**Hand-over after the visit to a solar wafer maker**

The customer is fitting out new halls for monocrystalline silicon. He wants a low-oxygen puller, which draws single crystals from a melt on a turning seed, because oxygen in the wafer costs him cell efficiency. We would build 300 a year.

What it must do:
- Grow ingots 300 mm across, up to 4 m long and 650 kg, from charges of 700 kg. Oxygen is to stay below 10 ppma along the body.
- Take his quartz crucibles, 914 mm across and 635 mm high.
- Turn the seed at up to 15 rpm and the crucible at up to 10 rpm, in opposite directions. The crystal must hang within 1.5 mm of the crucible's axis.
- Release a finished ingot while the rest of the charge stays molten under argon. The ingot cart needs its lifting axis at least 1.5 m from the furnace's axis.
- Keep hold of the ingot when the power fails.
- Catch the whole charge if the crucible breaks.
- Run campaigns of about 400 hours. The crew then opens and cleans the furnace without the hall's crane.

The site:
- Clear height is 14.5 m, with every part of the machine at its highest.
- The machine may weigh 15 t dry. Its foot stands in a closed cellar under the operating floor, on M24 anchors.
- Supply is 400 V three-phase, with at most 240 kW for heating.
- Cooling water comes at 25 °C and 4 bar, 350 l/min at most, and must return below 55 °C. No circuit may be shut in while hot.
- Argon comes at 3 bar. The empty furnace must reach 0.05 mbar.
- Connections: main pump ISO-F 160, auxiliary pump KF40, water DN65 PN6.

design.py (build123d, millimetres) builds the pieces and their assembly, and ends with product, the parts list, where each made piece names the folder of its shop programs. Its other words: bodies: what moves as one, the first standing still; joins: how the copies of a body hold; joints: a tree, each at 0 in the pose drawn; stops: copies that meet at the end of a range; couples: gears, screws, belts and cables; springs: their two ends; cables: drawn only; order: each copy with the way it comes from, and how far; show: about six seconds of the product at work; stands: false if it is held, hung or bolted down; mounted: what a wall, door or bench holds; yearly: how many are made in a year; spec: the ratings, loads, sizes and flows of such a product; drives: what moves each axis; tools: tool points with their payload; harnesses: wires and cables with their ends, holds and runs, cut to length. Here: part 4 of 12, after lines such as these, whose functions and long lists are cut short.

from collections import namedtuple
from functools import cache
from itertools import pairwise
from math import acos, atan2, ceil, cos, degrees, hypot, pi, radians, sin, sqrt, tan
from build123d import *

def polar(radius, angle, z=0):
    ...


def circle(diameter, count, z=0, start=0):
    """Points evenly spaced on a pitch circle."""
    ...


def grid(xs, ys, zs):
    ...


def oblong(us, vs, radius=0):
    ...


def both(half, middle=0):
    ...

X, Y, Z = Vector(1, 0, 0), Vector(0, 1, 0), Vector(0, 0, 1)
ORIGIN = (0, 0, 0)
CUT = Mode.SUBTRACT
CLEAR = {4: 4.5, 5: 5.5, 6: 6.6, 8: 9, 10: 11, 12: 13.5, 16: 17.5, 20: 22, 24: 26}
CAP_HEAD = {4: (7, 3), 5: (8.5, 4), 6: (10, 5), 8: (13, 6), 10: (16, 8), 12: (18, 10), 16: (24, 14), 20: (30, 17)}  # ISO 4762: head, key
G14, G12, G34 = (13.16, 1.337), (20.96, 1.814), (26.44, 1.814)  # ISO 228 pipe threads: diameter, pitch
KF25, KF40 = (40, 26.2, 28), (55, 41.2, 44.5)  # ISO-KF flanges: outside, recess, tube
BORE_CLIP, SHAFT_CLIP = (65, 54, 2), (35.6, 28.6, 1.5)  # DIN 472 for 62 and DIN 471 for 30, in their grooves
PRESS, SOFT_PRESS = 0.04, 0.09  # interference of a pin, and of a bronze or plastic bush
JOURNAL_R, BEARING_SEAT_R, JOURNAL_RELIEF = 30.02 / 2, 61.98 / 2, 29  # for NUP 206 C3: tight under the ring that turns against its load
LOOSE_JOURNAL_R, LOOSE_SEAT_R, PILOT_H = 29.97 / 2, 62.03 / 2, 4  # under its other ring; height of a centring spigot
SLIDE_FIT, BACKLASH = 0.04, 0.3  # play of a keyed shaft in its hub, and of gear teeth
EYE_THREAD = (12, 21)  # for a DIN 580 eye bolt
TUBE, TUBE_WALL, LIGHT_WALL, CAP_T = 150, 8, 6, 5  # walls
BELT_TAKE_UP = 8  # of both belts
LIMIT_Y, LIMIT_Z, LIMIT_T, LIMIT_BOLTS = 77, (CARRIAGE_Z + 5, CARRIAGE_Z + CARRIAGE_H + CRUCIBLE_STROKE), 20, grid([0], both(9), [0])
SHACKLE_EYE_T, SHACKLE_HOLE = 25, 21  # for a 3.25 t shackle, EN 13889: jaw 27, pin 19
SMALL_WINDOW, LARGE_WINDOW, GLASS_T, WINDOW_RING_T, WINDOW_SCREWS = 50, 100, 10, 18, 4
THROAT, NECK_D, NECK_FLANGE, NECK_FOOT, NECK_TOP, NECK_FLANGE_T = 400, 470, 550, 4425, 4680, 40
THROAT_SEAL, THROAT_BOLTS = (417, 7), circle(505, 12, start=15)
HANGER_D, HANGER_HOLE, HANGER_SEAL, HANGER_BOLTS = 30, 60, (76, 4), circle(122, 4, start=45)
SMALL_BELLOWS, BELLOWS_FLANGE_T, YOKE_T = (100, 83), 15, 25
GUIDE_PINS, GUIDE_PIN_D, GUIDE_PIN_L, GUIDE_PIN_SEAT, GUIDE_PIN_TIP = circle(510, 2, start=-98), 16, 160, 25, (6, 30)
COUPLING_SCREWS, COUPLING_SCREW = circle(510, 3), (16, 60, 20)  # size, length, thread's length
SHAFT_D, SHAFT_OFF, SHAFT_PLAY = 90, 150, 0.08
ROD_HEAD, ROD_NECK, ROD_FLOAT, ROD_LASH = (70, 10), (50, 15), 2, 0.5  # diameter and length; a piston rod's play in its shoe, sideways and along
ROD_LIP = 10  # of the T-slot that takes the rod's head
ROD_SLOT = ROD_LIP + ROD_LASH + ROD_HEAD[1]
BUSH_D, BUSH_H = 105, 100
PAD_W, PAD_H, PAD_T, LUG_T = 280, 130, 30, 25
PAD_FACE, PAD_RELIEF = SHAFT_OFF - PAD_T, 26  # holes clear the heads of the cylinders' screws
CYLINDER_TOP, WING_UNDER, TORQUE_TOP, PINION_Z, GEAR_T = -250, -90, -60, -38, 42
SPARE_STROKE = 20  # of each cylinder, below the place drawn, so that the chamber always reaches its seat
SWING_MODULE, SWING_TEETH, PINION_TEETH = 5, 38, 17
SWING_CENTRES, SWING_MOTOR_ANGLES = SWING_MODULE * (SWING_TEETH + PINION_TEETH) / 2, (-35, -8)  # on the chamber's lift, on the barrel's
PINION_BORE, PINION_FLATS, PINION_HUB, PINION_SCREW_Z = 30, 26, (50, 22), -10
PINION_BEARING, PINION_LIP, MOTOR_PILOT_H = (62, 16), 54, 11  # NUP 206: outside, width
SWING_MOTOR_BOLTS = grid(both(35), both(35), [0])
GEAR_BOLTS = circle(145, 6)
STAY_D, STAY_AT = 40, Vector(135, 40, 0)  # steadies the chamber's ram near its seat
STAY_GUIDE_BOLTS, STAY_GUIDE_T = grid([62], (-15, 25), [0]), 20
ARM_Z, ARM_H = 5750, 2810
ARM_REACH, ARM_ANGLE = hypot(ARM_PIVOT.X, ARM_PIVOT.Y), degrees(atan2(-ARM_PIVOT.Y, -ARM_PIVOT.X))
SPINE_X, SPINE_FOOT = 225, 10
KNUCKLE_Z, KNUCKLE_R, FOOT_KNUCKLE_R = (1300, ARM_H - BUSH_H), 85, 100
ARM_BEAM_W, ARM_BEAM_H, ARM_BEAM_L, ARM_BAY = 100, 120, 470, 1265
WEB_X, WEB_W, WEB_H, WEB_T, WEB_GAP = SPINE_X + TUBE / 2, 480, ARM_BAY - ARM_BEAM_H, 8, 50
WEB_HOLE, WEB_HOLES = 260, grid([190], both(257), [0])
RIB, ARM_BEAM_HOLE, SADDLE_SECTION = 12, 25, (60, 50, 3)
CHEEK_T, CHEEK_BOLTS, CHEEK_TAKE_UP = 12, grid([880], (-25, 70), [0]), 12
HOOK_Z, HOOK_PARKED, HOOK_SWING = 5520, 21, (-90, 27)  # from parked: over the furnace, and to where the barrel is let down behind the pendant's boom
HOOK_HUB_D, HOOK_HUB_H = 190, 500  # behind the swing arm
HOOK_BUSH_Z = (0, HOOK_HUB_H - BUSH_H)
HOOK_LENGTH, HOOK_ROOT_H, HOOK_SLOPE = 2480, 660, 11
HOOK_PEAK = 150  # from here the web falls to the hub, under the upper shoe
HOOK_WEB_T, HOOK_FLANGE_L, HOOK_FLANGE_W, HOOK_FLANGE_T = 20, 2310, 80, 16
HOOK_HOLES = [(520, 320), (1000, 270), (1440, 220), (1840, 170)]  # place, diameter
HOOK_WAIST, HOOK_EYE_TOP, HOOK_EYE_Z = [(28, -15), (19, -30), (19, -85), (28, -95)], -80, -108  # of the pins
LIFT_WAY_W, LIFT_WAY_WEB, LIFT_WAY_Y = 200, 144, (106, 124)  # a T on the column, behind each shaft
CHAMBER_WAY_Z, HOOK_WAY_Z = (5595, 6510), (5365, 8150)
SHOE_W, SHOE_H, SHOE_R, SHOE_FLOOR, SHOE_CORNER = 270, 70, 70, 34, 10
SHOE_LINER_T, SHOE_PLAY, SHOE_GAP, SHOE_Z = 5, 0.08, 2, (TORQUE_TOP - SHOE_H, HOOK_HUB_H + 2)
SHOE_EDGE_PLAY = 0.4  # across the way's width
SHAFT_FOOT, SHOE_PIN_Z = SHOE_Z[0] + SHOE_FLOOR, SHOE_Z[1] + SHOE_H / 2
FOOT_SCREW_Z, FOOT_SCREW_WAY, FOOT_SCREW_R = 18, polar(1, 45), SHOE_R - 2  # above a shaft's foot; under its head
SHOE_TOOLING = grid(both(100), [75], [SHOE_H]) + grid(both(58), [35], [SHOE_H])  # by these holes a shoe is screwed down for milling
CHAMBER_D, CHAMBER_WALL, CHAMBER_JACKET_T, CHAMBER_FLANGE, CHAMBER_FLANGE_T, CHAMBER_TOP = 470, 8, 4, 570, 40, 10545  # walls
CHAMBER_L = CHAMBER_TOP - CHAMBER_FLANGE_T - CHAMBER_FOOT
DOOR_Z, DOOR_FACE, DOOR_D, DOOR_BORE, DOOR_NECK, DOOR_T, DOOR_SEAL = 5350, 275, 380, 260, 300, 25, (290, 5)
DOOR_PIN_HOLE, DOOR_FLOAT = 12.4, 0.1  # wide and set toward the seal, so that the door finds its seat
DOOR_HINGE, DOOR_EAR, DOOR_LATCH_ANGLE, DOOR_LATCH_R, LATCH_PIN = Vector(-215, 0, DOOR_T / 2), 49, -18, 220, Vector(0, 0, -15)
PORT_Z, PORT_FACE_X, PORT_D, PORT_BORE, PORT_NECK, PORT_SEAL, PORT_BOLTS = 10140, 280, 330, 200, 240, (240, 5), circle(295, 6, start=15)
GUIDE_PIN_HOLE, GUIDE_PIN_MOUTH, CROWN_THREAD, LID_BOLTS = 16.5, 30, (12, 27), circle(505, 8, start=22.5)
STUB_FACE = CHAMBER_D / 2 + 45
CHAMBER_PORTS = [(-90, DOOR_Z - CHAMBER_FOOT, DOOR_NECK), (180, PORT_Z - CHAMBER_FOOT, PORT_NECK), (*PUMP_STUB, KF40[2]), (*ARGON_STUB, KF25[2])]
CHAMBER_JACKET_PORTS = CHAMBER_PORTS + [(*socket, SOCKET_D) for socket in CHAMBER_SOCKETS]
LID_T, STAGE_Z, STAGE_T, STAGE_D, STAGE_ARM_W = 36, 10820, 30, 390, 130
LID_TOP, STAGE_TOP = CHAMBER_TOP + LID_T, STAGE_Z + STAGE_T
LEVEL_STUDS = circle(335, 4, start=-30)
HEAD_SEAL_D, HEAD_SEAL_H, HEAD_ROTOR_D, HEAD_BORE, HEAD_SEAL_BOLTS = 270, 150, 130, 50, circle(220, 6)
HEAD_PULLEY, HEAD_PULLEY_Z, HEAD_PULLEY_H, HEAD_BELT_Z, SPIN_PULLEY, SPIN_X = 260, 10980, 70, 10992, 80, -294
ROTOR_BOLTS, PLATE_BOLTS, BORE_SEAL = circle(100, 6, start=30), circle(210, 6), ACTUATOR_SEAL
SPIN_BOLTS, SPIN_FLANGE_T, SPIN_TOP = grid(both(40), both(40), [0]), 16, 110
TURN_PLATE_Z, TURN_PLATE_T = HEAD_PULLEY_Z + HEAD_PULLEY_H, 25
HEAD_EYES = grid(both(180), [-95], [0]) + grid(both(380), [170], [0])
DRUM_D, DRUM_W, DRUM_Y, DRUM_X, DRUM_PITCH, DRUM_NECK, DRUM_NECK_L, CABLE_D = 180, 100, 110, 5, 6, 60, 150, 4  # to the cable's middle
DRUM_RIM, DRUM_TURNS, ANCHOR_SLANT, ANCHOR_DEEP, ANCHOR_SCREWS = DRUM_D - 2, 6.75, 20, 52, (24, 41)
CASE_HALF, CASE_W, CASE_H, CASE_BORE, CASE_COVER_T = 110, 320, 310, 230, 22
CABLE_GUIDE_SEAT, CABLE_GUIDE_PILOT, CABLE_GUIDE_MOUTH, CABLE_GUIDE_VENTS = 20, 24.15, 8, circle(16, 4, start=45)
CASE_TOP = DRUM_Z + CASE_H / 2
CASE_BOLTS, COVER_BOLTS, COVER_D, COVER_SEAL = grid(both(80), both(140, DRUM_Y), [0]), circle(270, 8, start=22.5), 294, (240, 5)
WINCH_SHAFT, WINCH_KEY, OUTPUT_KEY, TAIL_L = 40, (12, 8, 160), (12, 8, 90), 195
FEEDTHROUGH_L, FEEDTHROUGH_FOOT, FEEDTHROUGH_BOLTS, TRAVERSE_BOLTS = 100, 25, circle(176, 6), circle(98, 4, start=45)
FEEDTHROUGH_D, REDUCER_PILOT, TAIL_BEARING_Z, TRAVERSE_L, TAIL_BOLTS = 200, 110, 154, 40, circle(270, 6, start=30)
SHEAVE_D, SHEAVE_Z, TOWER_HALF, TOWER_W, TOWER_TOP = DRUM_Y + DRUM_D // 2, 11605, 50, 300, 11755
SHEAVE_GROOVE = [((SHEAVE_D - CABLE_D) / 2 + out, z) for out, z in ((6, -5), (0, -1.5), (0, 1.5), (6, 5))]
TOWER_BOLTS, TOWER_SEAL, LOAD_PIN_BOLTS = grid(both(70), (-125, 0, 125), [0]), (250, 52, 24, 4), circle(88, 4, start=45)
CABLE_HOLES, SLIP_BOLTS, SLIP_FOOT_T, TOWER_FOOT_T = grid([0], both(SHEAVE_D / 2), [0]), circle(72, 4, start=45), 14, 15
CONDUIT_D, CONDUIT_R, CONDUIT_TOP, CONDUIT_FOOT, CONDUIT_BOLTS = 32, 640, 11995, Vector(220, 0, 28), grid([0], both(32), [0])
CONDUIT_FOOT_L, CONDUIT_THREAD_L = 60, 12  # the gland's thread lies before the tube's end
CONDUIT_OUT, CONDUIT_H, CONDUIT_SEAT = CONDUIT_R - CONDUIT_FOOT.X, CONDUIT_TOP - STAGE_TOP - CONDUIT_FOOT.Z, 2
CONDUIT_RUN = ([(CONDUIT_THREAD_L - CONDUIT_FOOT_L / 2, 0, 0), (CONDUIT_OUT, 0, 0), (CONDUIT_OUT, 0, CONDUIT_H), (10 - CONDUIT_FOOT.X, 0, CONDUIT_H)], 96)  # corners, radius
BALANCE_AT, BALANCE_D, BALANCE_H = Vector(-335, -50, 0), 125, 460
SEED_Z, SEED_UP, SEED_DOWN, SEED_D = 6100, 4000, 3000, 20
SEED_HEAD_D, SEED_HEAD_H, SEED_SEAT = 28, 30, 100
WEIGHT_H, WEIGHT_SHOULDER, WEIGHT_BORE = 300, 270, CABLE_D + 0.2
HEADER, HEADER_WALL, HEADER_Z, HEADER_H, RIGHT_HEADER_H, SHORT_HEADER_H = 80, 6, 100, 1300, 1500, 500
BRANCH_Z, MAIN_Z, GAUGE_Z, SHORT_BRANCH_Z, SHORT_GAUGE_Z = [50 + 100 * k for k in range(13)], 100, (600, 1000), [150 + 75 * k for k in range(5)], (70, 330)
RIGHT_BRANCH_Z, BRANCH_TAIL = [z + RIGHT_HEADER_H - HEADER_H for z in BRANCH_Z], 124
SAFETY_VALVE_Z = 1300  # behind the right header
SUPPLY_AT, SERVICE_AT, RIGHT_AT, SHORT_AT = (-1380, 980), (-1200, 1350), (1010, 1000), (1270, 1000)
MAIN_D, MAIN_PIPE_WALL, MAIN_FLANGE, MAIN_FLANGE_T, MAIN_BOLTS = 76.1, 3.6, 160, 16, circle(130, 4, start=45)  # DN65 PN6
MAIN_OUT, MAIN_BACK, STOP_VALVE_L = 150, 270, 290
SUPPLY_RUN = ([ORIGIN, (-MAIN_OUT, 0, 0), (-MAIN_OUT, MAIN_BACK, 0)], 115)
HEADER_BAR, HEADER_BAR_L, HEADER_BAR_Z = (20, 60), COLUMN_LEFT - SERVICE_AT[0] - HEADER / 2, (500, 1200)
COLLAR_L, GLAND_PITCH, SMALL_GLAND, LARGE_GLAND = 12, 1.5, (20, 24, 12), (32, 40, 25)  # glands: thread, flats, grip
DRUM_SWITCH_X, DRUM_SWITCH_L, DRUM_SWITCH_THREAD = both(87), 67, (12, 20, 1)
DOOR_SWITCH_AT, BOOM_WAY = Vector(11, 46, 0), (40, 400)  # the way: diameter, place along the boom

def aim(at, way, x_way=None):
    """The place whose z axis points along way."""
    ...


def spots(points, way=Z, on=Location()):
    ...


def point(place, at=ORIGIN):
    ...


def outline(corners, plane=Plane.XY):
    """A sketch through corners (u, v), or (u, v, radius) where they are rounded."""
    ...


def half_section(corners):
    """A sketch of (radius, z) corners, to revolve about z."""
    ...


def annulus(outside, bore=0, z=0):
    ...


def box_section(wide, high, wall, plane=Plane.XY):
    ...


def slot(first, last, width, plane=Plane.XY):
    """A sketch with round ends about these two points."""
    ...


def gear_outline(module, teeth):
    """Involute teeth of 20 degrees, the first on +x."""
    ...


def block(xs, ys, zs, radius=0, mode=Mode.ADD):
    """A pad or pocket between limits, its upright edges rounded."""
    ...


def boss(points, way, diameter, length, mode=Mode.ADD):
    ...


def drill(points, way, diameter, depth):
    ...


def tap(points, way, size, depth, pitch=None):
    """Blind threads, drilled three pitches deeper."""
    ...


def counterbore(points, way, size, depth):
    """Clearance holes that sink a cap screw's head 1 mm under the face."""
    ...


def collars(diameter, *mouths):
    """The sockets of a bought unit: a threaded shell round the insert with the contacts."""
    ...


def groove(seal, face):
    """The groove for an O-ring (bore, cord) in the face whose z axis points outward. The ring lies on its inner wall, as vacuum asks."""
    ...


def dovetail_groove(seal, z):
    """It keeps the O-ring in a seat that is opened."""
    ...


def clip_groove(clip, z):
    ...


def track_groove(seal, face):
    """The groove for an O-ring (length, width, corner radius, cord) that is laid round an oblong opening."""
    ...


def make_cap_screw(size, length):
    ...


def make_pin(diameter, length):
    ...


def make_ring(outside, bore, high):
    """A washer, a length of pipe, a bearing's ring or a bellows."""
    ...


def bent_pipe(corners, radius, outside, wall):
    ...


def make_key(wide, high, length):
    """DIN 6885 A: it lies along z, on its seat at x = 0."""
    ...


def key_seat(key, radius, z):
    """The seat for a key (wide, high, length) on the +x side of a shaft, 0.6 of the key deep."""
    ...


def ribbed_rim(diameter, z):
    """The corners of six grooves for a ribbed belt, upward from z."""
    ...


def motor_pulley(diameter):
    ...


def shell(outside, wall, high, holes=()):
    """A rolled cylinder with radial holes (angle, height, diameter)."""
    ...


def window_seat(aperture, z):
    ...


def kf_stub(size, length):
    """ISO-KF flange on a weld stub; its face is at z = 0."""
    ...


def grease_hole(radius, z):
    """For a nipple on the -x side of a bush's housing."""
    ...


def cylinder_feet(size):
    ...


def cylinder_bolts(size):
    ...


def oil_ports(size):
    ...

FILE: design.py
def make_lift_cylinder(size, tie_rods):
    length, cap, stroke = size
    bottom = CYLINDER_TOP - length
    with BuildPart() as piece:
        extrude(annulus(145 if tie_rods else 130, z=bottom), length)
        for z in (bottom, CYLINDER_TOP - 55):
            block(both(cap / 2), both(cap / 2), (z, z + 55), 10)
        for z in cylinder_feet(size):
            block(both(60), (50, PAD_FACE - LUG_T), both(PAD_H / 2, z))
        tap(cylinder_bolts(size), -Y, 16, 28)
        if tie_rods:
            boss(grid(both(74), both(74), [bottom - 15]), Z, 22, length + 30)
        drill([(0, 0, CYLINDER_TOP)], -Z, SHAFT_D + 0.1, stroke + 300 + SPARE_STROKE)
        tap([p + Z * CYLINDER_TOP for p in STAY_GUIDE_BOLTS], -Z, 10, 20)
        tap(oil_ports(size), -X, G12[0], 14, G12[1])
    return piece.part


def make_lift_rod(size):
    """Its flanged end floats in the shoe's T-slot, so that the gland takes no side load."""
    face = SHOE_Z[0] + ROD_SLOT
    shoulder = face - ROD_HEAD[1] - ROD_NECK[1]
    with BuildPart() as piece:
        extrude(annulus(SHAFT_D, z=shoulder), CYLINDER_TOP - size[2] - 300 - shoulder)
        boss([Z * shoulder], Z, *ROD_NECK)
        boss([Z * face], -Z, *ROD_HEAD)
    return piece.part


def lift_shaft(length, top_thread):
    with BuildPart() as piece:
        extrude(annulus(SHAFT_D - SHAFT_PLAY), length)
        chamfer(piece.edges().filter_by(GeomType.CIRCLE), 2)
        tap([(0, 0, length)], -Z, *top_thread)
    return piece.part


def foot_thread():
    tap([Z * FOOT_SCREW_Z - FOOT_SCREW_WAY * SHAFT_D / 2], FOOT_SCREW_WAY, 16, 32)


def chamber_shaft_blank():
    return lift_shaft(ARM_H + 1 - SHAFT_FOOT, (24, 45))


def make_chamber_shaft():
    with BuildPart() as piece:
        add(chamber_shaft_blank())
        foot_thread()
    return piece.part


def hook_shaft_blank():
    return lift_shaft(SHOE_Z[1] + SHOE_H + 5 - SHAFT_FOOT, EYE_THREAD)


def make_hook_shaft():
    """The hook arm's king pin: screwed in the lower shoe, and pinned in the upper."""
    with BuildPart() as piece:
        add(hook_shaft_blank())
        foot_thread()
        drill([(-SHAFT_D / 2, 0, SHOE_PIN_Z - SHAFT_FOOT)], X, GUIDE_PIN_D, SHAFT_D)
    return piece.part


def lift_way(foot, top):
    """Greased. It takes an arm's side load from the shoes, so that the piston rod only pushes."""
    with BuildPart() as piece:
        block(both(LIFT_WAY_W / 2), LIFT_WAY_Y, (0, top - foot))
        block(both(LIFT_WAY_WEB / 2), (LIFT_WAY_Y[1], SHAFT_OFF), (0, top - foot))
    return piece.part


def make_chamber_way():
    """16 kN from the shaft's foot, with valve and cover on the chamber."""
    return lift_way(*CHAMBER_WAY_Z)


def make_hook_way():
    """33 kN from each shoe, under the barrel's 21 kN m."""
    return lift_way(*HOOK_WAY_Z)


def shoe_plan():
    side = [(SHOE_R, 0), (SHOE_R, 20, 20), (SHOE_W / 2, 70, 20), (SHOE_W / 2, SHAFT_OFF - SHOE_GAP)]
    with BuildSketch() as sketch:
        add(outline([*side, *[(-x, *rest) for x, *rest in side[::-1]]]))
        Circle(SHOE_R)
    return sketch.sketch


def liner_seat(tight=0):
    wall = SHOE_LINER_T + tight / 2
    return outline(oblong(both(LIFT_WAY_W / 2 + wall), (LIFT_WAY_Y[0] - wall, LIFT_WAY_Y[1] + wall), SHOE_CORNER + tight / 2))


def shoe():
    """Its two jaws reach behind the way's head."""
    with BuildPart() as piece:
        extrude(shoe_plan(), SHOE_H)
        extrude(liner_seat(), SHOE_H, mode=CUT)
        drill(SHOE_TOOLING, -Z, CLEAR[10], SHOE_H)
        block(both(LIFT_WAY_WEB / 2 + SHOE_GAP), (LIFT_WAY_Y[1], SHAFT_OFF), (0, SHOE_H), mode=CUT)
    return piece.part


def motor_wing(angle):
    return Rot(0, 0, angle) * outline(oblong((0, SWING_CENTRES + 50), both(50), 12))


def chamber_wing():
    """With a lobe for the stay."""
    with BuildSketch() as sketch:
        add(motor_wing(SWING_MOTOR_ANGLES[0]))
        add(outline([(0, 0), (STAY_AT.X + 28, -70), (STAY_AT.X + 28, 90, 20), (0, 90)]))
    return sketch.sketch


def drive_shoe(wing, motor):
    """A cross screw holds the shaft in its socket, and the piston rod pushes on its floor. Its wing carries the swing motor, whose pilot shuts the pinion's bearing in."""
    under, head = WING_UNDER - SHOE_Z[0], Z * (SHOE_FLOOR + FOOT_SCREW_Z) - FOOT_SCREW_WAY * FOOT_SCREW_R
    with BuildPart() as piece:
        add(shoe())
        extrude(Pos(0, 0, under) * wing, SHOE_H - under, Z)
        drill(SHOE_TOOLING, -Z, CLEAR[10], SHOE_H)
        drill([Z * SHOE_FLOOR], Z, SHAFT_D, SHOE_H)
        drill([head], FOOT_SCREW_WAY, CLEAR[16], SHOE_R)
        drill([head], -FOOT_SCREW_WAY, CAP_HEAD[16][0] + 2, 10)
        block(both(ROD_NECK[0] / 2 + ROD_FLOAT), both(SHAFT_OFF), (0, ROD_LIP), mode=CUT)
        block(both(ROD_HEAD[0] / 2 + ROD_FLOAT), both(SHAFT_OFF), (ROD_LIP, ROD_SLOT), mode=CUT)
        drill([point(motor)], Z, PINION_LIP, SHOE_H)
        drill([point(motor, Z * under)], Z, PINION_BEARING[0], MOTOR_PILOT_H + PINION_BEARING[1])
        drill([point(motor, p) for p in SWING_MOTOR_BOLTS], Z, CLEAR[8], SHOE_H)
    return piece.part


def make_chamber_shoe():
    with BuildPart() as piece:
        add(drive_shoe(chamber_wing(), SWING_MOTORS[0]))
        drill([STAY_AT], Z, CLEAR[16], SHOE_H)
    return piece.part


def make_lower_shoe():
    return drive_shoe(motor_wing(SWING_MOTOR_ANGLES[1]), SWING_MOTORS[1])


def make_upper_shoe():
    with BuildPart() as piece:
        add(shoe())
        Hole(SHAFT_D / 2)
        drill([(-SHOE_R, 0, SHOE_H / 2)], X, GUIDE_PIN_D - PRESS, 2 * SHOE_R)
    return piece.part


def make_shoe_liner():
    """A U round one edge of the way. Its lips keep it in the shoe."""
    mouth, edge, half = LIFT_WAY_WEB / 2 + SHOE_GAP, LIFT_WAY_W / 2, SHOE_H / 2 + SHOE_LINER_T
    with BuildPart() as piece:
        extrude(liner_seat(PRESS), half, both=True)
        split(bisect_by=Plane.YZ.offset(mouth))
        for z in (-half, SHOE_H / 2):
            block((mouth, edge - SHOE_CORNER), (LIFT_WAY_Y[0] - 2 * SHOE_LINER_T, LIFT_WAY_Y[1] + 2 * SHOE_LINER_T), (z, z + SHOE_LINER_T))
        block((mouth, edge + SHOE_EDGE_PLAY / 2), (LIFT_WAY_Y[0] - SHOE_PLAY / 2, LIFT_WAY_Y[1] + SHOE_PLAY / 2), both(half), mode=CUT)
    return piece.part


def make_shaft_cap():
    with BuildPart() as piece:
        revolve(half_section([(13, 0), (90, 0), (90, 30), (50, 38), (50, 45), (13, 45)]), Axis.Z)
    return piece.part


def stay(length):
    with BuildPart() as piece:
        extrude(annulus(STAY_D), -length)
        tap([ORIGIN], -Z, 16, 35)
    return piece.part


def make_chamber_stay():
    return stay(1640)


def make_stay_guide():
    with BuildPart() as piece:
        extrude(outline([(50, -30, 5), (100, -30, 20), (170, 15, 20), (170, 75, 20), (110, 75, 10), (90, 45, 10), (50, 45, 5)]), STAY_GUIDE_T)
        drill([STAY_AT], Z, STAY_D + 0.5, STAY_GUIDE_T)
        drill(STAY_GUIDE_BOLTS, Z, CLEAR[10], STAY_GUIDE_T)
    return piece.part


def make_swing_gear():
    with BuildPart() as piece:
        extrude(gear_outline(SWING_MODULE, SWING_TEETH), GEAR_T)
        Hole(SHAFT_D / 2 + 1)
        drill([ORIGIN], Z, 120, GEAR_T + PINION_Z)  # seat of the thrust bearing
        counterbore(GEAR_BOLTS, Z, 10, GEAR_T)
    return piece.part


def pinion_seat(play=0):
    """Two flats drive the pinion; unlike a key, they pass through the bearing."""
    with BuildSketch() as sketch:
        Circle((PINION_BORE - play) / 2)
        Rectangle(2 * PINION_BORE, PINION_FLATS - play, mode=Mode.INTERSECT)
    return sketch.sketch


def make_swing_pinion():
    hub, long = PINION_HUB
    with BuildPart() as piece:
        extrude(gear_outline(SWING_MODULE, PINION_TEETH), -PINION_Z - 3)
        extrude(annulus(hub), -long)
        extrude(pinion_seat(), GEAR_T, both=True, mode=CUT)
        drill([Z * PINION_SCREW_Z], -Y, 8, hub / 2)
    return piece.part


def make_swing_motor():
    """Flat gear motor; its flange is at z = 0, and the motor stands up at the far end."""
    with BuildPart() as piece:
        block(both(50), both(50), (-115, 0), 12)
        block((-50, 240), both(50), (-115, -55), 12)
        boss([(185, 0, -55)], Z, 96, 135)
        extrude(annulus(PINION_BEARING[0] - SLIDE_FIT, PINION_LIP), MOTOR_PILOT_H)
        drill([ORIGIN], -Z, PINION_BORE + 0.1, 60)
        tap(SWING_MOTOR_BOLTS, -Z, 8, 20)
        collars(23, SWING_SOCKET)
    return piece.part


def make_keyed_shaft(diameter, inside, outside, key):
    """The output of a bought drive, with its key (wide, proud, long)."""
    with BuildPart() as piece:
        extrude(annulus(diameter, z=-inside), inside + outside)
        block((0, diameter / 2 + key[1]), both(key[0] / 2), (outside - key[2] - 2, outside - 2))
    return piece.part


def make_swing_motor_shaft():
    """It runs in the shoe's bearing right under the pinion: a stall bends it by 170 MPa, and puts 15 kN on the bearing."""
    with BuildPart() as piece:
        extrude(annulus(PINION_BORE, z=-60), 60 + PINION_Z - PINION_HUB[1] - WING_UNDER)
        extrude(pinion_seat(0.03), -WING_UNDER - 5)
        extrude(annulus(PINION_BORE + 8, z=MOTOR_PILOT_H), 1 - MOTOR_PILOT_H)
    return piece.part


def make_arm_spine():
    with BuildPart() as piece:
        extrude(box_section(TUBE, TUBE, TUBE_WALL), ARM_H - SPINE_FOOT)
    return piece.part


def knuckle(radius, bolts=()):
    with BuildPart() as piece:
        extrude(annulus(2 * radius), BUSH_H)
        block((0, SPINE_X - TUBE / 2), both(55), (0, BUSH_H))
        Hole(BUSH_D / 2)
        grease_hole(radius, BUSH_H / 2)
        if bolts:
            tap(bolts, Z, 10, 24)
    return piece.part


def make_arm_knuckle():
    return knuckle(KNUCKLE_R)


def make_foot_knuckle():
    return knuckle(FOOT_KNUCKLE_R, [p.rotate(Axis.Z, SWING_MOTOR_ANGLES[0] - ARM_ANGLE) for p in GEAR_BOLTS])


def make_arm_beam():
    with BuildPart() as piece:
        extrude(box_section(ARM_BEAM_W, ARM_BEAM_H, LIGHT_WALL, Plane.YZ), ARM_BEAM_L)
        drill([(WEB_HOLES[0].X, -ARM_BEAM_W / 2, 0)], Y, ARM_BEAM_HOLE, ARM_BEAM_W)
    return piece.part


def make_arm_web():
    with BuildPart() as piece:
        extrude(outline(oblong((0, WEB_W), both(WEB_H / 2))), WEB_T)
        drill(WEB_HOLES, Z, WEB_HOLE, WEB_T)
    return piece.part


def make_arm_edge():
    with BuildPart() as piece:
        extrude(outline(oblong((-20, 0), both(WEB_GAP / 2))), WEB_H / 2, both=True)
    return piece.part


def arm_rib(length):
    with BuildPart() as piece:
        Box(length, RIB, RIB)
    return piece.part


def make_long_rib():
    return arm_rib(460)


def make_short_rib():
    return arm_rib(300)


def make_arm_cheek():
    with BuildPart() as piece:
        extrude(outline([(-190, -48), (30, -48, 10), (30, 105, 15), (-115, 105, 15), (-135, 48), (-190, 48)]), CHEEK_T)
        drill([(-68, 50, 0)], Z, 76, CHEEK_T)  # takes the sling
        for p in CHEEK_BOLTS:  # the bolts are tightened with the chamber on its pins
            extrude(slot(*[(x, p.Y) for x in both(CHEEK_TAKE_UP / 2)], CLEAR[16]), CHEEK_T, mode=CUT)
    return piece.part


def make_hose_saddle():
    """The loop's hoses rest on it while the pull chamber is off its arm."""
    with BuildPart() as piece:
        extrude(box_section(*SADDLE_SECTION, Plane.YZ), 180)
    return piece.part


def make_hook_hub():
    with BuildPart() as piece:
        extrude(annulus(HOOK_HUB_D, BUSH_D), HOOK_HUB_H)
        tap([p.rotate(Axis.Z, 180 + SWING_MOTOR_ANGLES[1] - HOOK_PARKED) for p in GEAR_BOLTS], Z, 10, 24)
        for z in HOOK_BUSH_Z:
            grease_hole(HOOK_HUB_D / 2, z + BUSH_H / 2)
    return piece.part


def hook_depth(x):
    return HOOK_ROOT_H - (x - HOOK_HUB_D / 2) * tan(radians(HOOK_SLOPE))


def make_hook_web():
    root = HOOK_HUB_D / 2
    with BuildPart() as piece:
        extrude(outline([(root, 0), (HOOK_LENGTH, 0, 40), (HOOK_LENGTH, hook_depth(HOOK_LENGTH), 60), (HOOK_PEAK, hook_depth(HOOK_PEAK)),
                         (root, HOOK_HUB_H - 2 * HOOK_FLANGE_T)]), HOOK_WEB_T / 2, both=True)
        for x, diameter in HOOK_HOLES:
            with Locations((x, 150 - x / 30 + diameter / 2)):
                Hole(diameter / 2)
    return piece.part


def make_hook_flange():
    with BuildPart() as piece:
        extrude(outline(oblong(both(HOOK_FLANGE_W / 2), (0, HOOK_FLANGE_T)), Plane.YZ), HOOK_FLANGE_L)
    return piece.part


def hook_pin_blank():
    with BuildPart() as piece:
        revolve(half_section([(0, 0), (28, 0), *HOOK_WAIST, (28, -125), (20, -135), (0, -135)]), Axis.Z)
    return piece.part


def make_hook_pin():
    """Its head is a closed eye for the sling's shackle."""
    with BuildPart() as piece:
        add(hook_pin_blank())
        for side in (-1, 1):
            block(both(30), both(10, side * (SHACKLE_EYE_T / 2 + 10)), (-135, HOOK_EYE_TOP), mode=CUT)
        drill([(0, -SHACKLE_EYE_T / 2, HOOK_EYE_Z)], Y, SHACKLE_HOLE, SHACKLE_EYE_T)
    return piece.part


# ---- Pull chamber ----
def make_chamber_tube():
    return shell(THROAT + 2 * CHAMBER_WALL, CHAMBER_WALL, CHAMBER_L, CHAMBER_PORTS)

def make_chamber_jacket():
    return shell(CHAMBER_D, CHAMBER_JACKET_T, CHAMBER_L, CHAMBER_JACKET_PORTS)


def make_chamber_foot():
    size, _, thread = COUPLING_SCREW
    with BuildPart() as piece:
        extrude(annulus(NECK_FLANGE, THROAT), CHAMBER_FLANGE_T)
        with Locations(*spots(GUIDE_PINS, -Z)):  # the cones find the pins' tips from 12 off as the chamber comes down
            CounterSinkHole(GUIDE_PIN_HOLE / 2, GUIDE_PIN_MOUTH / 2, counter_sink_angle=90)
        with Locations(*spots([p + Z * (thread + 6) for p in COUPLING_SCREWS], -Z)):
            CounterSinkHole(size / 2, size / 2 + 1, counter_sink_angle=118)
    return piece.part


def make_coupling_screw():
    """It is parked in the chamber foot's thread. Screwed through into the valve's roof, three of them let the chamber's lift carry valve and cover."""
    size, length, thread = COUPLING_SCREW
    with BuildPart() as piece:
        add(make_cap_screw(size, length))
        extrude(annulus(size + 1, 12), thread - length, mode=CUT)
    return piece.part


def make_chamber_crown():
    with BuildPart() as piece:
        extrude(annulus(CHAMBER_FLANGE, THROAT), -CHAMBER_FLANGE_T)
        groove(THROAT_SEAL, Location())
        tap(LID_BOLTS, -Z, *CROWN_THREAD)
    return piece.part


def chamber_nozzle(flange, neck, bore, face):
    """Its inner end follows the chamber's bore."""
    with BuildPart() as piece:
        extrude(annulus(neck, bore), -face)
        extrude(annulus(flange, bore), -30)
        drill([(0, -flange, -face)], Y, THROAT, 2 * flange)
    return piece.part


def make_door_nozzle():
    with BuildPart() as piece:
        add(chamber_nozzle(DOOR_D, DOOR_NECK, DOOR_BORE, DOOR_FACE))
        dovetail_groove(DOOR_SEAL, 0)
        block((-DOOR_D, DOOR_HINGE.X + 32), both(DOOR_D), (-30, 0), mode=CUT)
    return piece.part


def make_port_nozzle():
    with BuildPart() as piece:
        add(chamber_nozzle(PORT_D, PORT_NECK, PORT_BORE, PORT_FACE_X))
        groove(PORT_SEAL, Location())
        tap(PORT_BOLTS, -Z, 10, 22)
    return piece.part


def make_port_cover():
    with BuildPart() as piece:
        extrude(annulus(PORT_D, LARGE_WINDOW), DOOR_T)
        window_seat(LARGE_WINDOW, DOOR_T)
        counterbore([p + Z * DOOR_T for p in PORT_BOLTS], -Z, 10, DOOR_T)
    return piece.part


def make_chamber_door():
    with BuildPart() as piece:
        with BuildSketch():
            Circle(DOOR_D / 2)
            SlotCenterPoint(polar(DOOR_LATCH_R / 2, DOOR_LATCH_ANGLE), polar(DOOR_LATCH_R - 8, DOOR_LATCH_ANGLE), 50)
            add(outline(oblong((DOOR_HINGE.X, 0), both(DOOR_EAR))))
        extrude(amount=DOOR_T)
        boss([DOOR_HINGE - Y * DOOR_EAR], Y, DOOR_T - 1, 2 * DOOR_EAR)
        drill([DOOR_HINGE - (0, DOOR_EAR, DOOR_FLOAT)], Y, DOOR_PIN_HOLE, 2 * DOOR_EAR)
        Hole(SMALL_WINDOW / 2)
        window_seat(SMALL_WINDOW, DOOR_T)
        with BuildSketch():
            SlotCenterPoint(polar(DOOR_LATCH_R + 20, DOOR_LATCH_ANGLE), polar(DOOR_LATCH_R, DOOR_LATCH_ANGLE), CLEAR[12])
        extrude(amount=DOOR_T, mode=CUT)
    return piece.part


def make_door_hinge():
    """A fork for the door's ear; its heel stops the door at a right angle."""
    with BuildPart() as piece:
        block((-26, 32), both(90), (-30 - DOOR_T / 2, -2 - DOOR_T / 2))
        block((-26, 18), both(90), (-DOOR_T, 22))
        block((-DOOR_T / 2, 18), both(DOOR_EAR + 0.1), (-2 - DOOR_T / 2, 22), mode=CUT)
        drill(grid([3 - DOOR_T / 2], both(DOOR_EAR - 3), [-2 - DOOR_T / 2]), Z, 10, 40)  # the cutter runs out here
        drill([-Y * 90], Y, 12 - PRESS, 180)
    return piece.part


def make_door_catch():
    """A fork for the swing bolt; its bridge stops the bolt at a right angle."""
    with BuildPart() as piece:
        block((-45, 25), (-25, DOOR_SWITCH_AT.Y + 20), (-30, 0), 10)
        tap([DOOR_SWITCH_AT + p for p in LIMIT_BOLTS], -Z, 4, 12)
        drill([-X * DOOR_LATCH_R], -Z, DOOR_D, 30)
        block(both(17), both(7.1), (-30, 0), 4.5, CUT)
        block((0, 25), both(7.1), (LATCH_PIN.Z - 6, 0), mode=CUT)
        drill([LATCH_PIN - Y * 25], Y, 12 - PRESS, DOOR_SWITCH_AT.Y + 45)
    return piece.part


def make_swing_bolt():
    with BuildPart() as piece:
        boss([-Y * 7], Y, 25, 14)
        extrude(annulus(12), 65)
        drill([-Y * 7], Y, 12.1, 14)
    return piece.part


def make_star_knob():
    with BuildPart() as piece:
        revolve(half_section([(0, 30), (6, 30), (6, 0), (14, 0), (14, 22), (32, 26), (32, 42, 5), (0, 42)]), Axis.Z)
        drill(circle(76, 6, 20), Z, 22, 25)
    return piece.part


def make_chamber_lug():
    reach = ARM_REACH - CHEEK_BOLTS[0].X
    with BuildPart() as piece:
        block((-25, reach), both(ARM_BEAM_W / 2), (-60, 115))
        drill([(reach, 0, -60)], Z, CHAMBER_D, 175)
        for way in (Y, -Y):
            tap([Z * p.Y - way * ARM_BEAM_W / 2 for p in CHEEK_BOLTS], way, 16, 41)
    return piece.part


def make_pump_stub():
    return kf_stub(KF40, STUB_FACE - THROAT / 2)


@cache
def make_throat_stub():
    return kf_stub(KF25, STUB_FACE - THROAT / 2)


# ---- Pull head ----
def make_chamber_lid():
    with BuildPart() as piece:
        extrude(annulus(CHAMBER_FLANGE - 10, HANGER_HOLE), LID_T)
        chamfer(piece.edges().sort_by(SortBy.LENGTH)[-2:].sort_by(Axis.Z)[-1], 6)
        drill(LID_BOLTS, Z, CLEAR[12], LID_T)
        tap([p + Z * LID_T for p in LEVEL_STUDS], -Z, 20, 20)
        tap([p + Z * LID_T for p in HANGER_BOLTS], -Z, 6, 14)
    return piece.part


def make_head_bellows():  # edge-welded diaphragms, drawn as their envelope
    return make_ring(*SMALL_BELLOWS, STAGE_Z - HEAD_SEAL_H - LID_TOP - 2 * BELLOWS_FLANGE_T)


def make_levelling_stage():
    with BuildPart() as piece:
        extrude(annulus(STAGE_D), STAGE_T)
        block((SPIN_X - STAGE_ARM_W / 2, CONDUIT_FOOT.X + 35), both(STAGE_ARM_W / 2), (0, STAGE_T), 15)
        Hole(HEAD_ROTOR_D / 2 + 5)
        drill(LEVEL_STUDS, Z, CLEAR[20], STAGE_T)
        for p, width in [(Vector(), 80), *[(p, CLEAR[8]) for p in SPIN_BOLTS]]:  # the motor slides to tighten the belt
            extrude(slot(*[p + X * x for x in both(BELT_TAKE_UP / 2, SPIN_X)], width), STAGE_T, mode=CUT)
        counterbore([p + Z * STAGE_T for p in HEAD_SEAL_BOLTS], -Z, 10, STAGE_T)
        drill([p + X * CONDUIT_FOOT.X for p in CONDUIT_BOLTS], Z, 8, STAGE_T)
        mount_holes(STAGE_MOUNT)
    return piece.part


def make_head_seal():
    with BuildPart() as piece:
        extrude(annulus(HEAD_SEAL_D, HANGER_HOLE), -HEAD_SEAL_H)
        drill([ORIGIN], -Z, HEAD_ROTOR_D + 0.2, HEAD_SEAL_H - 25)
        tap(HEAD_SEAL_BOLTS, -Z, 10, 24)
        tap([p - Z * HEAD_SEAL_H for p in HANGER_BOLTS], Z, 6, 14)
    return piece.part


def make_head_rotor():
    with BuildPart() as piece:
        extrude(annulus(HEAD_ROTOR_D, HEAD_BORE), STAGE_Z - HEAD_SEAL_H + 25 - HEAD_PULLEY_Z)
        tap(ROTOR_BOLTS, -Z, 10, 24)
    return piece.part


def make_head_pulley():
    """Its two spigots centre the turn plate on the seal's rotor, and so the cable on the axis."""
    r, bore, pilot, top = HEAD_PULLEY / 2, HEAD_BORE / 2 - 5, (HEAD_BORE - SLIDE_FIT) / 2, HEAD_PULLEY_H
    with BuildPart() as piece:
        revolve(half_section([(bore, -PILOT_H), (pilot, -PILOT_H), (pilot, 0), (r, 0), *ribbed_rim(HEAD_PULLEY, HEAD_BELT_Z - HEAD_PULLEY_Z), (r, top),
                              (pilot, top), (pilot, top + PILOT_H), (bore, top + PILOT_H)]), Axis.Z)
        groove(BORE_SEAL, aim(ORIGIN, -Z))
        groove(BORE_SEAL, Pos(0, 0, top))
        counterbore([p + Z * top for p in ROTOR_BOLTS], -Z, 10, top)
        counterbore(PLATE_BOLTS, Z, 10, top)
    return piece.part


def make_spin_motor():
    with BuildPart() as piece:
        revolve(half_section([(0, -165), (32, -165), (38, -155), (38, 0), (40, 0), (40, SPIN_TOP), (12.6, SPIN_TOP), (12.6, SPIN_TOP - 50), (0, SPIN_TOP - 50)]), Axis.Z)
        block(both(52), both(52), (0, SPIN_FLANGE_T), 10)
        drill(SPIN_BOLTS, Z, 8, SPIN_FLANGE_T)
        collars(23, SPIN_SOCKET)
    return piece.part


def make_spin_pulley():
    return motor_pulley(SPIN_PULLEY)


def make_turn_plate():
    with BuildPart() as piece:
        extrude(outline([(-410, -125, 40), (410, -125, 40), (410, 230, 40), (150, 275, 40), (-150, 275, 40), (-410, 200, 40)]), TURN_PLATE_T)
        Hole(CABLE_GUIDE_SEAT / 2)
        drill([ORIGIN], Z, HEAD_BORE, PILOT_H + 0.5)
        drill([Z * TURN_PLATE_T], -Z, CABLE_GUIDE_PILOT, PILOT_H)  # the cable guide centres the drum case here
        groove(BORE_SEAL, Pos(0, 0, TURN_PLATE_T))
        drill(PLATE_BOLTS, Z, 10, TURN_PLATE_T)
        counterbore(CASE_BOLTS, Z, 10, TURN_PLATE_T)
        drill([BALANCE_AT], Z, CLEAR[16], TURN_PLATE_T)
        drill(HEAD_EYES, Z, EYE_THREAD[0], TURN_PLATE_T)
    return piece.part


def make_balance_weight():
    with BuildPart() as piece:
        revolve(half_section([(0, 0), (BALANCE_D / 2, 0), (BALANCE_D / 2, BALANCE_H - 6), (BALANCE_D / 2 - 6, BALANCE_H), (0, BALANCE_H)]), Axis.Z)
        tap([ORIGIN], Z, 16, 40)
        tap([Z * BALANCE_H], -Z, *EYE_THREAD)
    return piece.part


def cover_seat(face, bolts):
    groove(COVER_SEAL, face)
    tap([point(face, p) for p in bolts], -Plane(face).z_dir, 8, 18)


def make_drum_case():
    """Its origin is in the middle, on the drum's axis."""
    top = Vector(0, SHEAVE_D / 2 - DRUM_Y, CASE_H / 2)
    with BuildPart() as piece:
        Box(2 * CASE_HALF, CASE_W, CASE_H)
        drill([-X * CASE_HALF], X, CASE_BORE, 2 * CASE_HALF)
        drill([top + p for p in CABLE_HOLES], -Z, 24, CASE_H / 2)
        drill([(0, -DRUM_Y, 0)], -Z, 24, CASE_H / 2)
        for way, bolts in ((X, COVER_BOLTS), (-X, TAIL_BOLTS)):
            cover_seat(aim(way * CASE_HALF, way), bolts)
        track_groove(TOWER_SEAL, aim(top, Z, Y))
        tap([top + p for p in TOWER_BOLTS], -Z, 8, 23)
        tap([p - (0, DRUM_Y, CASE_H / 2) for p in CASE_BOLTS], Z, 10, 24)
        tap(DRUM_SWITCH_HOLES, -Y, *DRUM_SWITCH_THREAD)
        drill(DRUM_SWITCH_HOLES, -Y, 10.5, CASE_W / 2)
    return piece.part


def make_drive_cover():
    """A spigot centres it in the drum case, and a rim centres the winch's seal on it."""
    with BuildPart() as piece:
        extrude(annulus(COVER_D, HEAD_BORE), CASE_COVER_T)
        extrude(annulus(CASE_BORE - SLIDE_FIT, HEAD_BORE), -PILOT_H)
        extrude(annulus(FEEDTHROUGH_D + 16, FEEDTHROUGH_D + SLIDE_FIT, CASE_COVER_T), PILOT_H)
        drill(COVER_BOLTS, Z, CLEAR[8], CASE_COVER_T)
        groove(BORE_SEAL, Pos(0, 0, CASE_COVER_T))
        tap([p + Z * CASE_COVER_T for p in FEEDTHROUGH_BOLTS], -Z, 10, 12)
    return piece.part


def make_tail_cover():
    pilot, seat = (CASE_BORE - SLIDE_FIT) / 2, TAIL_BEARING_Z
    with BuildPart() as piece:
        revolve(half_section([(40, 0), (pilot - 10, 0), (pilot - 10, -PILOT_H), (pilot, -PILOT_H), (pilot, 0), (COVER_D / 2, 0), (COVER_D / 2, CASE_COVER_T),
                              (85, CASE_COVER_T, 8), (85, TAIL_L - 8), (77, TAIL_L), (0, TAIL_L),
                              (0, seat + 21), (27, seat + 21), (27, seat + 16), (LOOSE_SEAT_R, seat + 16), (LOOSE_SEAT_R, seat + 1), (40, seat + 1)]), Axis.Z)
        drill(TAIL_BOLTS, Z, CLEAR[8], CASE_COVER_T)
        tap(TRAVERSE_BOLTS, Z, 6, 18)
    return piece.part


def make_tail_sleeve():
    """Behind the traverse nut it shuts in the tail bearing, which is pressed on the shaft before the cover slides over it."""
    long = TAIL_BEARING_Z - TRAVERSE_L
    with BuildPart() as piece:
        revolve(half_section([(33, 0), (39.95, 0), (39.95, long), (27, long), (27, long - 12), (33, long - 12)]), Axis.Z)
    return piece.part


def make_traverse_nut():
    with BuildPart() as piece:
        revolve(half_section([(DRUM_NECK / 2, -10), (57, -10), (57, 0), (39.95, 0), (39.95, TRAVERSE_L), (DRUM_NECK / 2, TRAVERSE_L)]), Axis.Z)
        drill(TRAVERSE_BOLTS, -Z, CLEAR[6], 10)
    return piece.part


def make_cable_drum():
    """The rim's groove and the neck's thread have one pitch, so that the cable always leaves at one place."""
    r, bore, half = DRUM_RIM / 2, WINCH_SHAFT / 2, DRUM_W / 2  # the groove is a 60 degree thread, drawn plain
    with BuildPart() as piece:
        revolve(half_section([(bore, half), (r, half), (r, -half), (DRUM_NECK / 2, -half), (DRUM_NECK / 2, -half - DRUM_NECK_L), (bore, -half - DRUM_NECK_L)]), Axis.Z)
        block(both(bore + 3.4), both(WINCH_KEY[0] / 2 + 0.03), (-half - DRUM_NECK_L, half), mode=CUT)  # it slides on two bronze keys, in vacuum grease
        drill([point(ANCHOR)], Plane(ANCHOR).z_dir, CABLE_D + 0.5, ANCHOR_DEEP)  # two set screws clamp the cable's end, behind 1.4 turns, or four under an ingot
        for tip in ANCHOR_TIPS:
            tap([(tip.X, tip.Y, -half)], Z, 8, round(tip.Z + half) + 8)
    return piece.part


def make_winch_shaft():
    r, tail, nose = (WINCH_SHAFT - SHAFT_PLAY) / 2, -CASE_HALF - TAIL_BEARING_Z, CASE_HALF + CASE_COVER_T + FEEDTHROUGH_L + 115
    with BuildPart() as piece:
        revolve(half_section([(0, tail - 16), (JOURNAL_R, tail - 16), (JOURNAL_R, tail - 2), (JOURNAL_RELIEF / 2, tail - 2), (JOURNAL_RELIEF / 2, tail),
                              (r, tail), (r, nose - 2), (r - 2, nose), (0, nose)]), Axis.Z)
        for key, z in zip((WINCH_KEY, OUTPUT_KEY), WINCH_KEYS_AT):
            key_seat(key, r, z)
        add(Rot(0, 0, 180) * Pos(r - 0.6 * WINCH_KEY[1], 0, WINCH_KEYS_AT[0]) * make_key(*WINCH_KEY), mode=CUT)
    return piece.part


def make_winch_seal():
    r, pilot, top = FEEDTHROUGH_D / 2, (REDUCER_PILOT - SLIDE_FIT) / 2, FEEDTHROUGH_L
    with BuildPart() as piece:
        revolve(half_section([(30.1, 0), (r, 0), (r, FEEDTHROUGH_FOOT), (72, FEEDTHROUGH_FOOT), (72, top - 15), (r, top - 15), (r, top), (30.1, top)]), Axis.Z)
        extrude(annulus(2 * pilot, 90, top), PILOT_H)
        drill(FEEDTHROUGH_BOLTS, Z, CLEAR[10], FEEDTHROUGH_L)
    return piece.part


def make_winch_reducer():
    """Worm stage with a planetary stage before it; its flange is at x = 0."""
    with BuildPart() as piece:
        extrude(outline([(-110, -115, 40), (110, -115, 40), (110, 160, 20), (-110, 160, 20)], Plane.YZ), 140)
        boss([X * 140], X, 130, 14)
        boss([WINCH_WORM], -Y, 112, 360)
        boss([WINCH_WORM - Y * 110], -Y, 175, 130)
        extrude(outline(oblong(both(62, WINCH_WORM.X), both(62, WINCH_WORM.Z), 14), Plane.XZ.offset(335)), 45)
        drill([ORIGIN], X, 65.2, 130)
        drill([ORIGIN], X, REDUCER_PILOT, PILOT_H + 0.5)
        tap([point(aim(ORIGIN, X), p) for p in FEEDTHROUGH_BOLTS], X, 10, 24)
    return piece.part


def make_winch_motor():
    with BuildPart() as piece:
        block(both(52), both(52), (0, 110), 16)
        boss([Z * 110], Z, 125, 110)
        fillet(piece.edges().sort_by(Axis.Z)[-1], 15)
        collars(23, WINCH_SOCKET)
    return piece.part


def make_sheave_tower():
    """Its origin is on the drum case, under the sheave's axis."""
    axis = Z * (SHEAVE_Z - CASE_TOP)
    with BuildPart() as piece:
        block(both(TOWER_HALF), both(TOWER_W / 2), (TOWER_FOOT_T, TOWER_TOP - CASE_TOP))
        fillet(piece.edges().filter_by(Axis.X).group_by(Axis.Z)[-1].sort_by(Axis.Y)[-1], TOWER_W / 2)
        drill([axis - X * TOWER_HALF], X, CASE_BORE - 4, TOWER_HALF + 25)
        drill([axis], X, 45, TOWER_HALF)
        drill(CABLE_HOLES, Z, 24, axis.Z)
        cover_seat(aim(axis - X * TOWER_HALF, -X), TAIL_BOLTS)
        groove(BORE_SEAL, aim(axis + X * TOWER_HALF, X))
        tap([point(aim(axis + X * TOWER_HALF, X), p) for p in LOAD_PIN_BOLTS], -X, 8, 15)
        tap([p + (0, -SHEAVE_D / 2, TOWER_TOP - CASE_TOP) for p in SLIP_BOLTS], -Z, 6, 14)
        mount_holes(*TOWER_MOUNTS)
    return piece.part


def make_tower_foot():
    with BuildPart() as piece:
        block(both(82), both(TOWER_W / 2), (0, TOWER_FOOT_T))
        drill(CABLE_HOLES, Z, 24, TOWER_FOOT_T)
        drill(TOWER_BOLTS, Z, CLEAR[8], TOWER_FOOT_T)
    return piece.part


def make_tower_cover():
    with BuildPart() as piece:
        extrude(annulus(COVER_D), 10)
        drill(TAIL_BOLTS, Z, CLEAR[8], 10)
    return piece.part


def make_cable_sheave():
    r = (SHEAVE_D - CABLE_D) / 2
    with BuildPart() as piece:
        revolve(half_section([(BEARING_SEAT_R, -15), (r + 6, -15), *SHEAVE_GROOVE, (r + 6, 12), (27, 12), (27, 8), (BEARING_SEAT_R, 8)]), Axis.Z)
        clip_groove(BORE_CLIP, -10)
    return piece.part


def make_load_pin():
    with BuildPart() as piece:
        revolve(half_section([(0, -TOWER_HALF - 13), (LOOSE_JOURNAL_R, -TOWER_HALF - 13), (LOOSE_JOURNAL_R, 8 - TOWER_HALF), (19, 8 - TOWER_HALF), (19, -25), (22.45, -25), (22.45, 0),
                              (54, 0), (54, 12), (24, 12), (24, 30), (0, 30)]), Axis.Z)
        drill(LOAD_PIN_BOLTS, Z, CLEAR[8], 12)
        clip_groove(SHAFT_CLIP, -TOWER_HALF - 9.5)
        collars(12, LOAD_SOCKET)
    return piece.part


def make_slip_ring_rotor():
    with BuildPart() as piece:
        revolve(half_section([(0, 0), (45, 0), (45, SLIP_FOOT_T), (28, SLIP_FOOT_T), (28, 90), (20, 90), (20, 190), (0, 190)]), Axis.Z)
        drill(SLIP_BOLTS, Z, CLEAR[6], SLIP_FOOT_T)
    return piece.part


def make_slip_ring():
    eye = CONDUIT_TOP - TOWER_TOP
    with BuildPart() as piece:
        revolve(half_section([(20.1, 90), (46, 90), (46, 110), (40, 110), (40, eye + 22), (0, eye + 22), (0, 190), (20.1, 190)]), Axis.Z)
        boss([Z * eye], -X, CONDUIT_D, 90)
        drill([Z * eye], X, CONDUIT_D + 1, 46)
    return piece.part


def make_head_conduit():
    return bent_pipe(*CONDUIT_RUN, CONDUIT_D, 2.5)


def make_conduit_foot():
    with BuildPart() as piece:
        block(both(CONDUIT_FOOT_L / 2), both(45), both(CONDUIT_FOOT.Z), 6)
        drill([X * CONDUIT_FOOT_L / 2], -X, CONDUIT_D, CONDUIT_FOOT_L - CONDUIT_THREAD_L)
        drill([-X * CONDUIT_FOOT_L / 2], X, LARGE_GLAND[0], CONDUIT_THREAD_L)
        drill([p - Z * CONDUIT_FOOT.Z for p in CONDUIT_BOLTS], Z, CLEAR[8], 2 * CONDUIT_FOOT.Z)
        drill([p + Z * CONDUIT_SEAT for p in CONDUIT_BOLTS], Z, 15, CONDUIT_FOOT.Z)
    return piece.part


def make_cable_guide():
    """It centres the cable where this leaves the drum case, which is pumped through its vents. The turn plate shuts it in."""
    outside, bore, mouth = 12 + SOFT_PRESS / 2, CABLE_D / 2 + 0.25, CABLE_GUIDE_MOUTH / 2
    cone = (mouth - bore) / tan(radians(30))
    with BuildPart() as piece:
        revolve(half_section([(mouth, 0), (outside, 0), (outside, 30), (mouth, 30), (bore, 30 - cone), (bore, cone)]), Axis.Z)
        drill(CABLE_GUIDE_VENTS, Z, 3.5, 30)
    return piece.part


def make_cable_stop():
    return make_pin(19.7, 25.7)


def make_seed_weight():
    """It hangs on the cable's swaged stop, 170 above the centre of gravity that it shares with the chuck, and its tip centres it on the cable."""
    r = WEIGHT_BORE / 2
    with BuildPart() as piece:
        revolve(half_section([(10, 0), (40, 0), (40, 260), (14, WEIGHT_H), (r, WEIGHT_H), (r, WEIGHT_SHOULDER + 0.6 * (10 - r)), (10, WEIGHT_SHOULDER)]), Axis.Z)
        tap([ORIGIN], Z, 30, 33, 2)
    return piece.part


def make_seed_chuck():
    """The seed's head goes in through a keyhole at the side and drops into a taper."""
    with BuildPart() as piece:
        revolve(half_section([(15, 30), (15, 5), (13.5, 5), (13.5, 0), (28, 0), (28, -100), (20, -SEED_SEAT - SEED_HEAD_H), (SEED_D / 2, -SEED_SEAT - SEED_HEAD_H),
                              (SEED_HEAD_D / 2, -SEED_SEAT), (SEED_HEAD_D / 2, -60), (0, -60), (0, 30)]), Axis.Z)
        block(both(SEED_HEAD_D / 2 + 1), (-30, SEED_HEAD_D / 2 + 1), (-SEED_SEAT, -60), mode=CUT)
        block(both(SEED_D / 2 + 0.5), (-30, 0), (-SEED_SEAT - SEED_HEAD_H, -60), mode=CUT)
    return piece.part


def make_ingot():
    """Seed, neck, crown, body and tail, hanging from the origin."""
    with BuildPart() as piece:
        revolve(half_section([(0, 0), (SEED_HEAD_D / 2, 0), (SEED_D / 2, -SEED_HEAD_H), (SEED_D / 2, -120), (3.5, -150), (3.5, -280), (150, -370, 30),
                              (150, -2350, 100), (0, -2630)]), Axis.Z)
    return piece.part


# ---- Water, argon and pendant ----
def header(high, way, branches, gauges, mains):
    """Its branches look toward way and its gauges toward -x."""
    with BuildPart() as piece:
        extrude(box_section(HEADER, HEADER, HEADER_WALL), high)
        drill(grid([0], [0], branches), way, G34[0], HEADER)
        if gauges:
            drill(grid([0], [0], gauges), -X, G14[0], HEADER)
        for main in mains:
            drill([Z * MAIN_Z], main, 54, HEADER)
    return piece.part


def make_supply_header():
    return header(HEADER_H, X, BRANCH_Z, GAUGE_Z, [-X])


def make_service_header():
    """It feeds the heater supplies, their cables and the pumps, which stand apart; the short header takes their water back."""
    return header(SHORT_HEADER_H, -Y, SHORT_BRANCH_Z, (), [Y])


def make_right_header():
    with BuildPart() as piece:
        add(header(RIGHT_HEADER_H, -Y, RIGHT_BRANCH_Z, (), [X, Y]))
        drill([Z * SAFETY_VALVE_Z], Y, G34[0], HEADER)
    return piece.part


def make_short_header():
    return header(SHORT_HEADER_H, -Y, SHORT_BRANCH_Z, SHORT_GAUGE_Z, [X])


def make_header_cap():
    with BuildPart() as piece:
        block(both(HEADER / 2), both(HEADER / 2), (0, HEADER_WALL), 2 * HEADER_WALL)
    return piece.part


def make_header_bar():
    with BuildPart() as piece:
        block((0, HEADER_BAR[0]), (0, HEADER_BAR_L), both(HEADER_BAR[1] / 2))
    return piece.part


def make_supply_bend():
    return bent_pipe(*SUPPLY_RUN, MAIN_D, MAIN_PIPE_WALL)


def make_main_pipe():
    return make_ring(MAIN_D, MAIN_D - 2 * MAIN_PIPE_WALL, SHORT_AT[0] - RIGHT_AT[0] - HEADER)


def make_main_flange():
    with BuildPart() as piece:
        extrude(annulus(MAIN_FLANGE, MAIN_D - 2 * MAIN_PIPE_WALL), MAIN_FLANGE_T)
        drill(MAIN_BOLTS, Z, CLEAR[12], MAIN_FLANGE_T)
    return piece.part


def make_stop_valve():
    """It lies along z; the bonnet and hand wheel stand toward -y."""
    middle = Z * STOP_VALVE_L / 2
    with BuildPart() as piece:
        revolve(half_section([(0, 0), (MAIN_FLANGE / 2, 0), (MAIN_FLANGE / 2, MAIN_FLANGE_T), (42, MAIN_FLANGE_T), (42, 70), (62, 110), (62, STOP_VALVE_L - 110),
                              (42, STOP_VALVE_L - 70), (42, STOP_VALVE_L - MAIN_FLANGE_T), (MAIN_FLANGE / 2, STOP_VALVE_L - MAIN_FLANGE_T),
                              (MAIN_FLANGE / 2, STOP_VALVE_L), (0, STOP_VALVE_L)]), Axis.Z)
        for diameter, start, length in ((90, 0, 100), (120, 100, 20), (44, 120, 70), (130, 190, 16)):
            boss([middle - Y * start], -Y, diameter, length)
        drill([ORIGIN], Z, 65, STOP_VALVE_L)
        for z in (0, STOP_VALVE_L - MAIN_FLANGE_T):
            drill([p + Z * z for p in MAIN_BOLTS], Z, CLEAR[12], MAIN_FLANGE_T)
    return piece.part
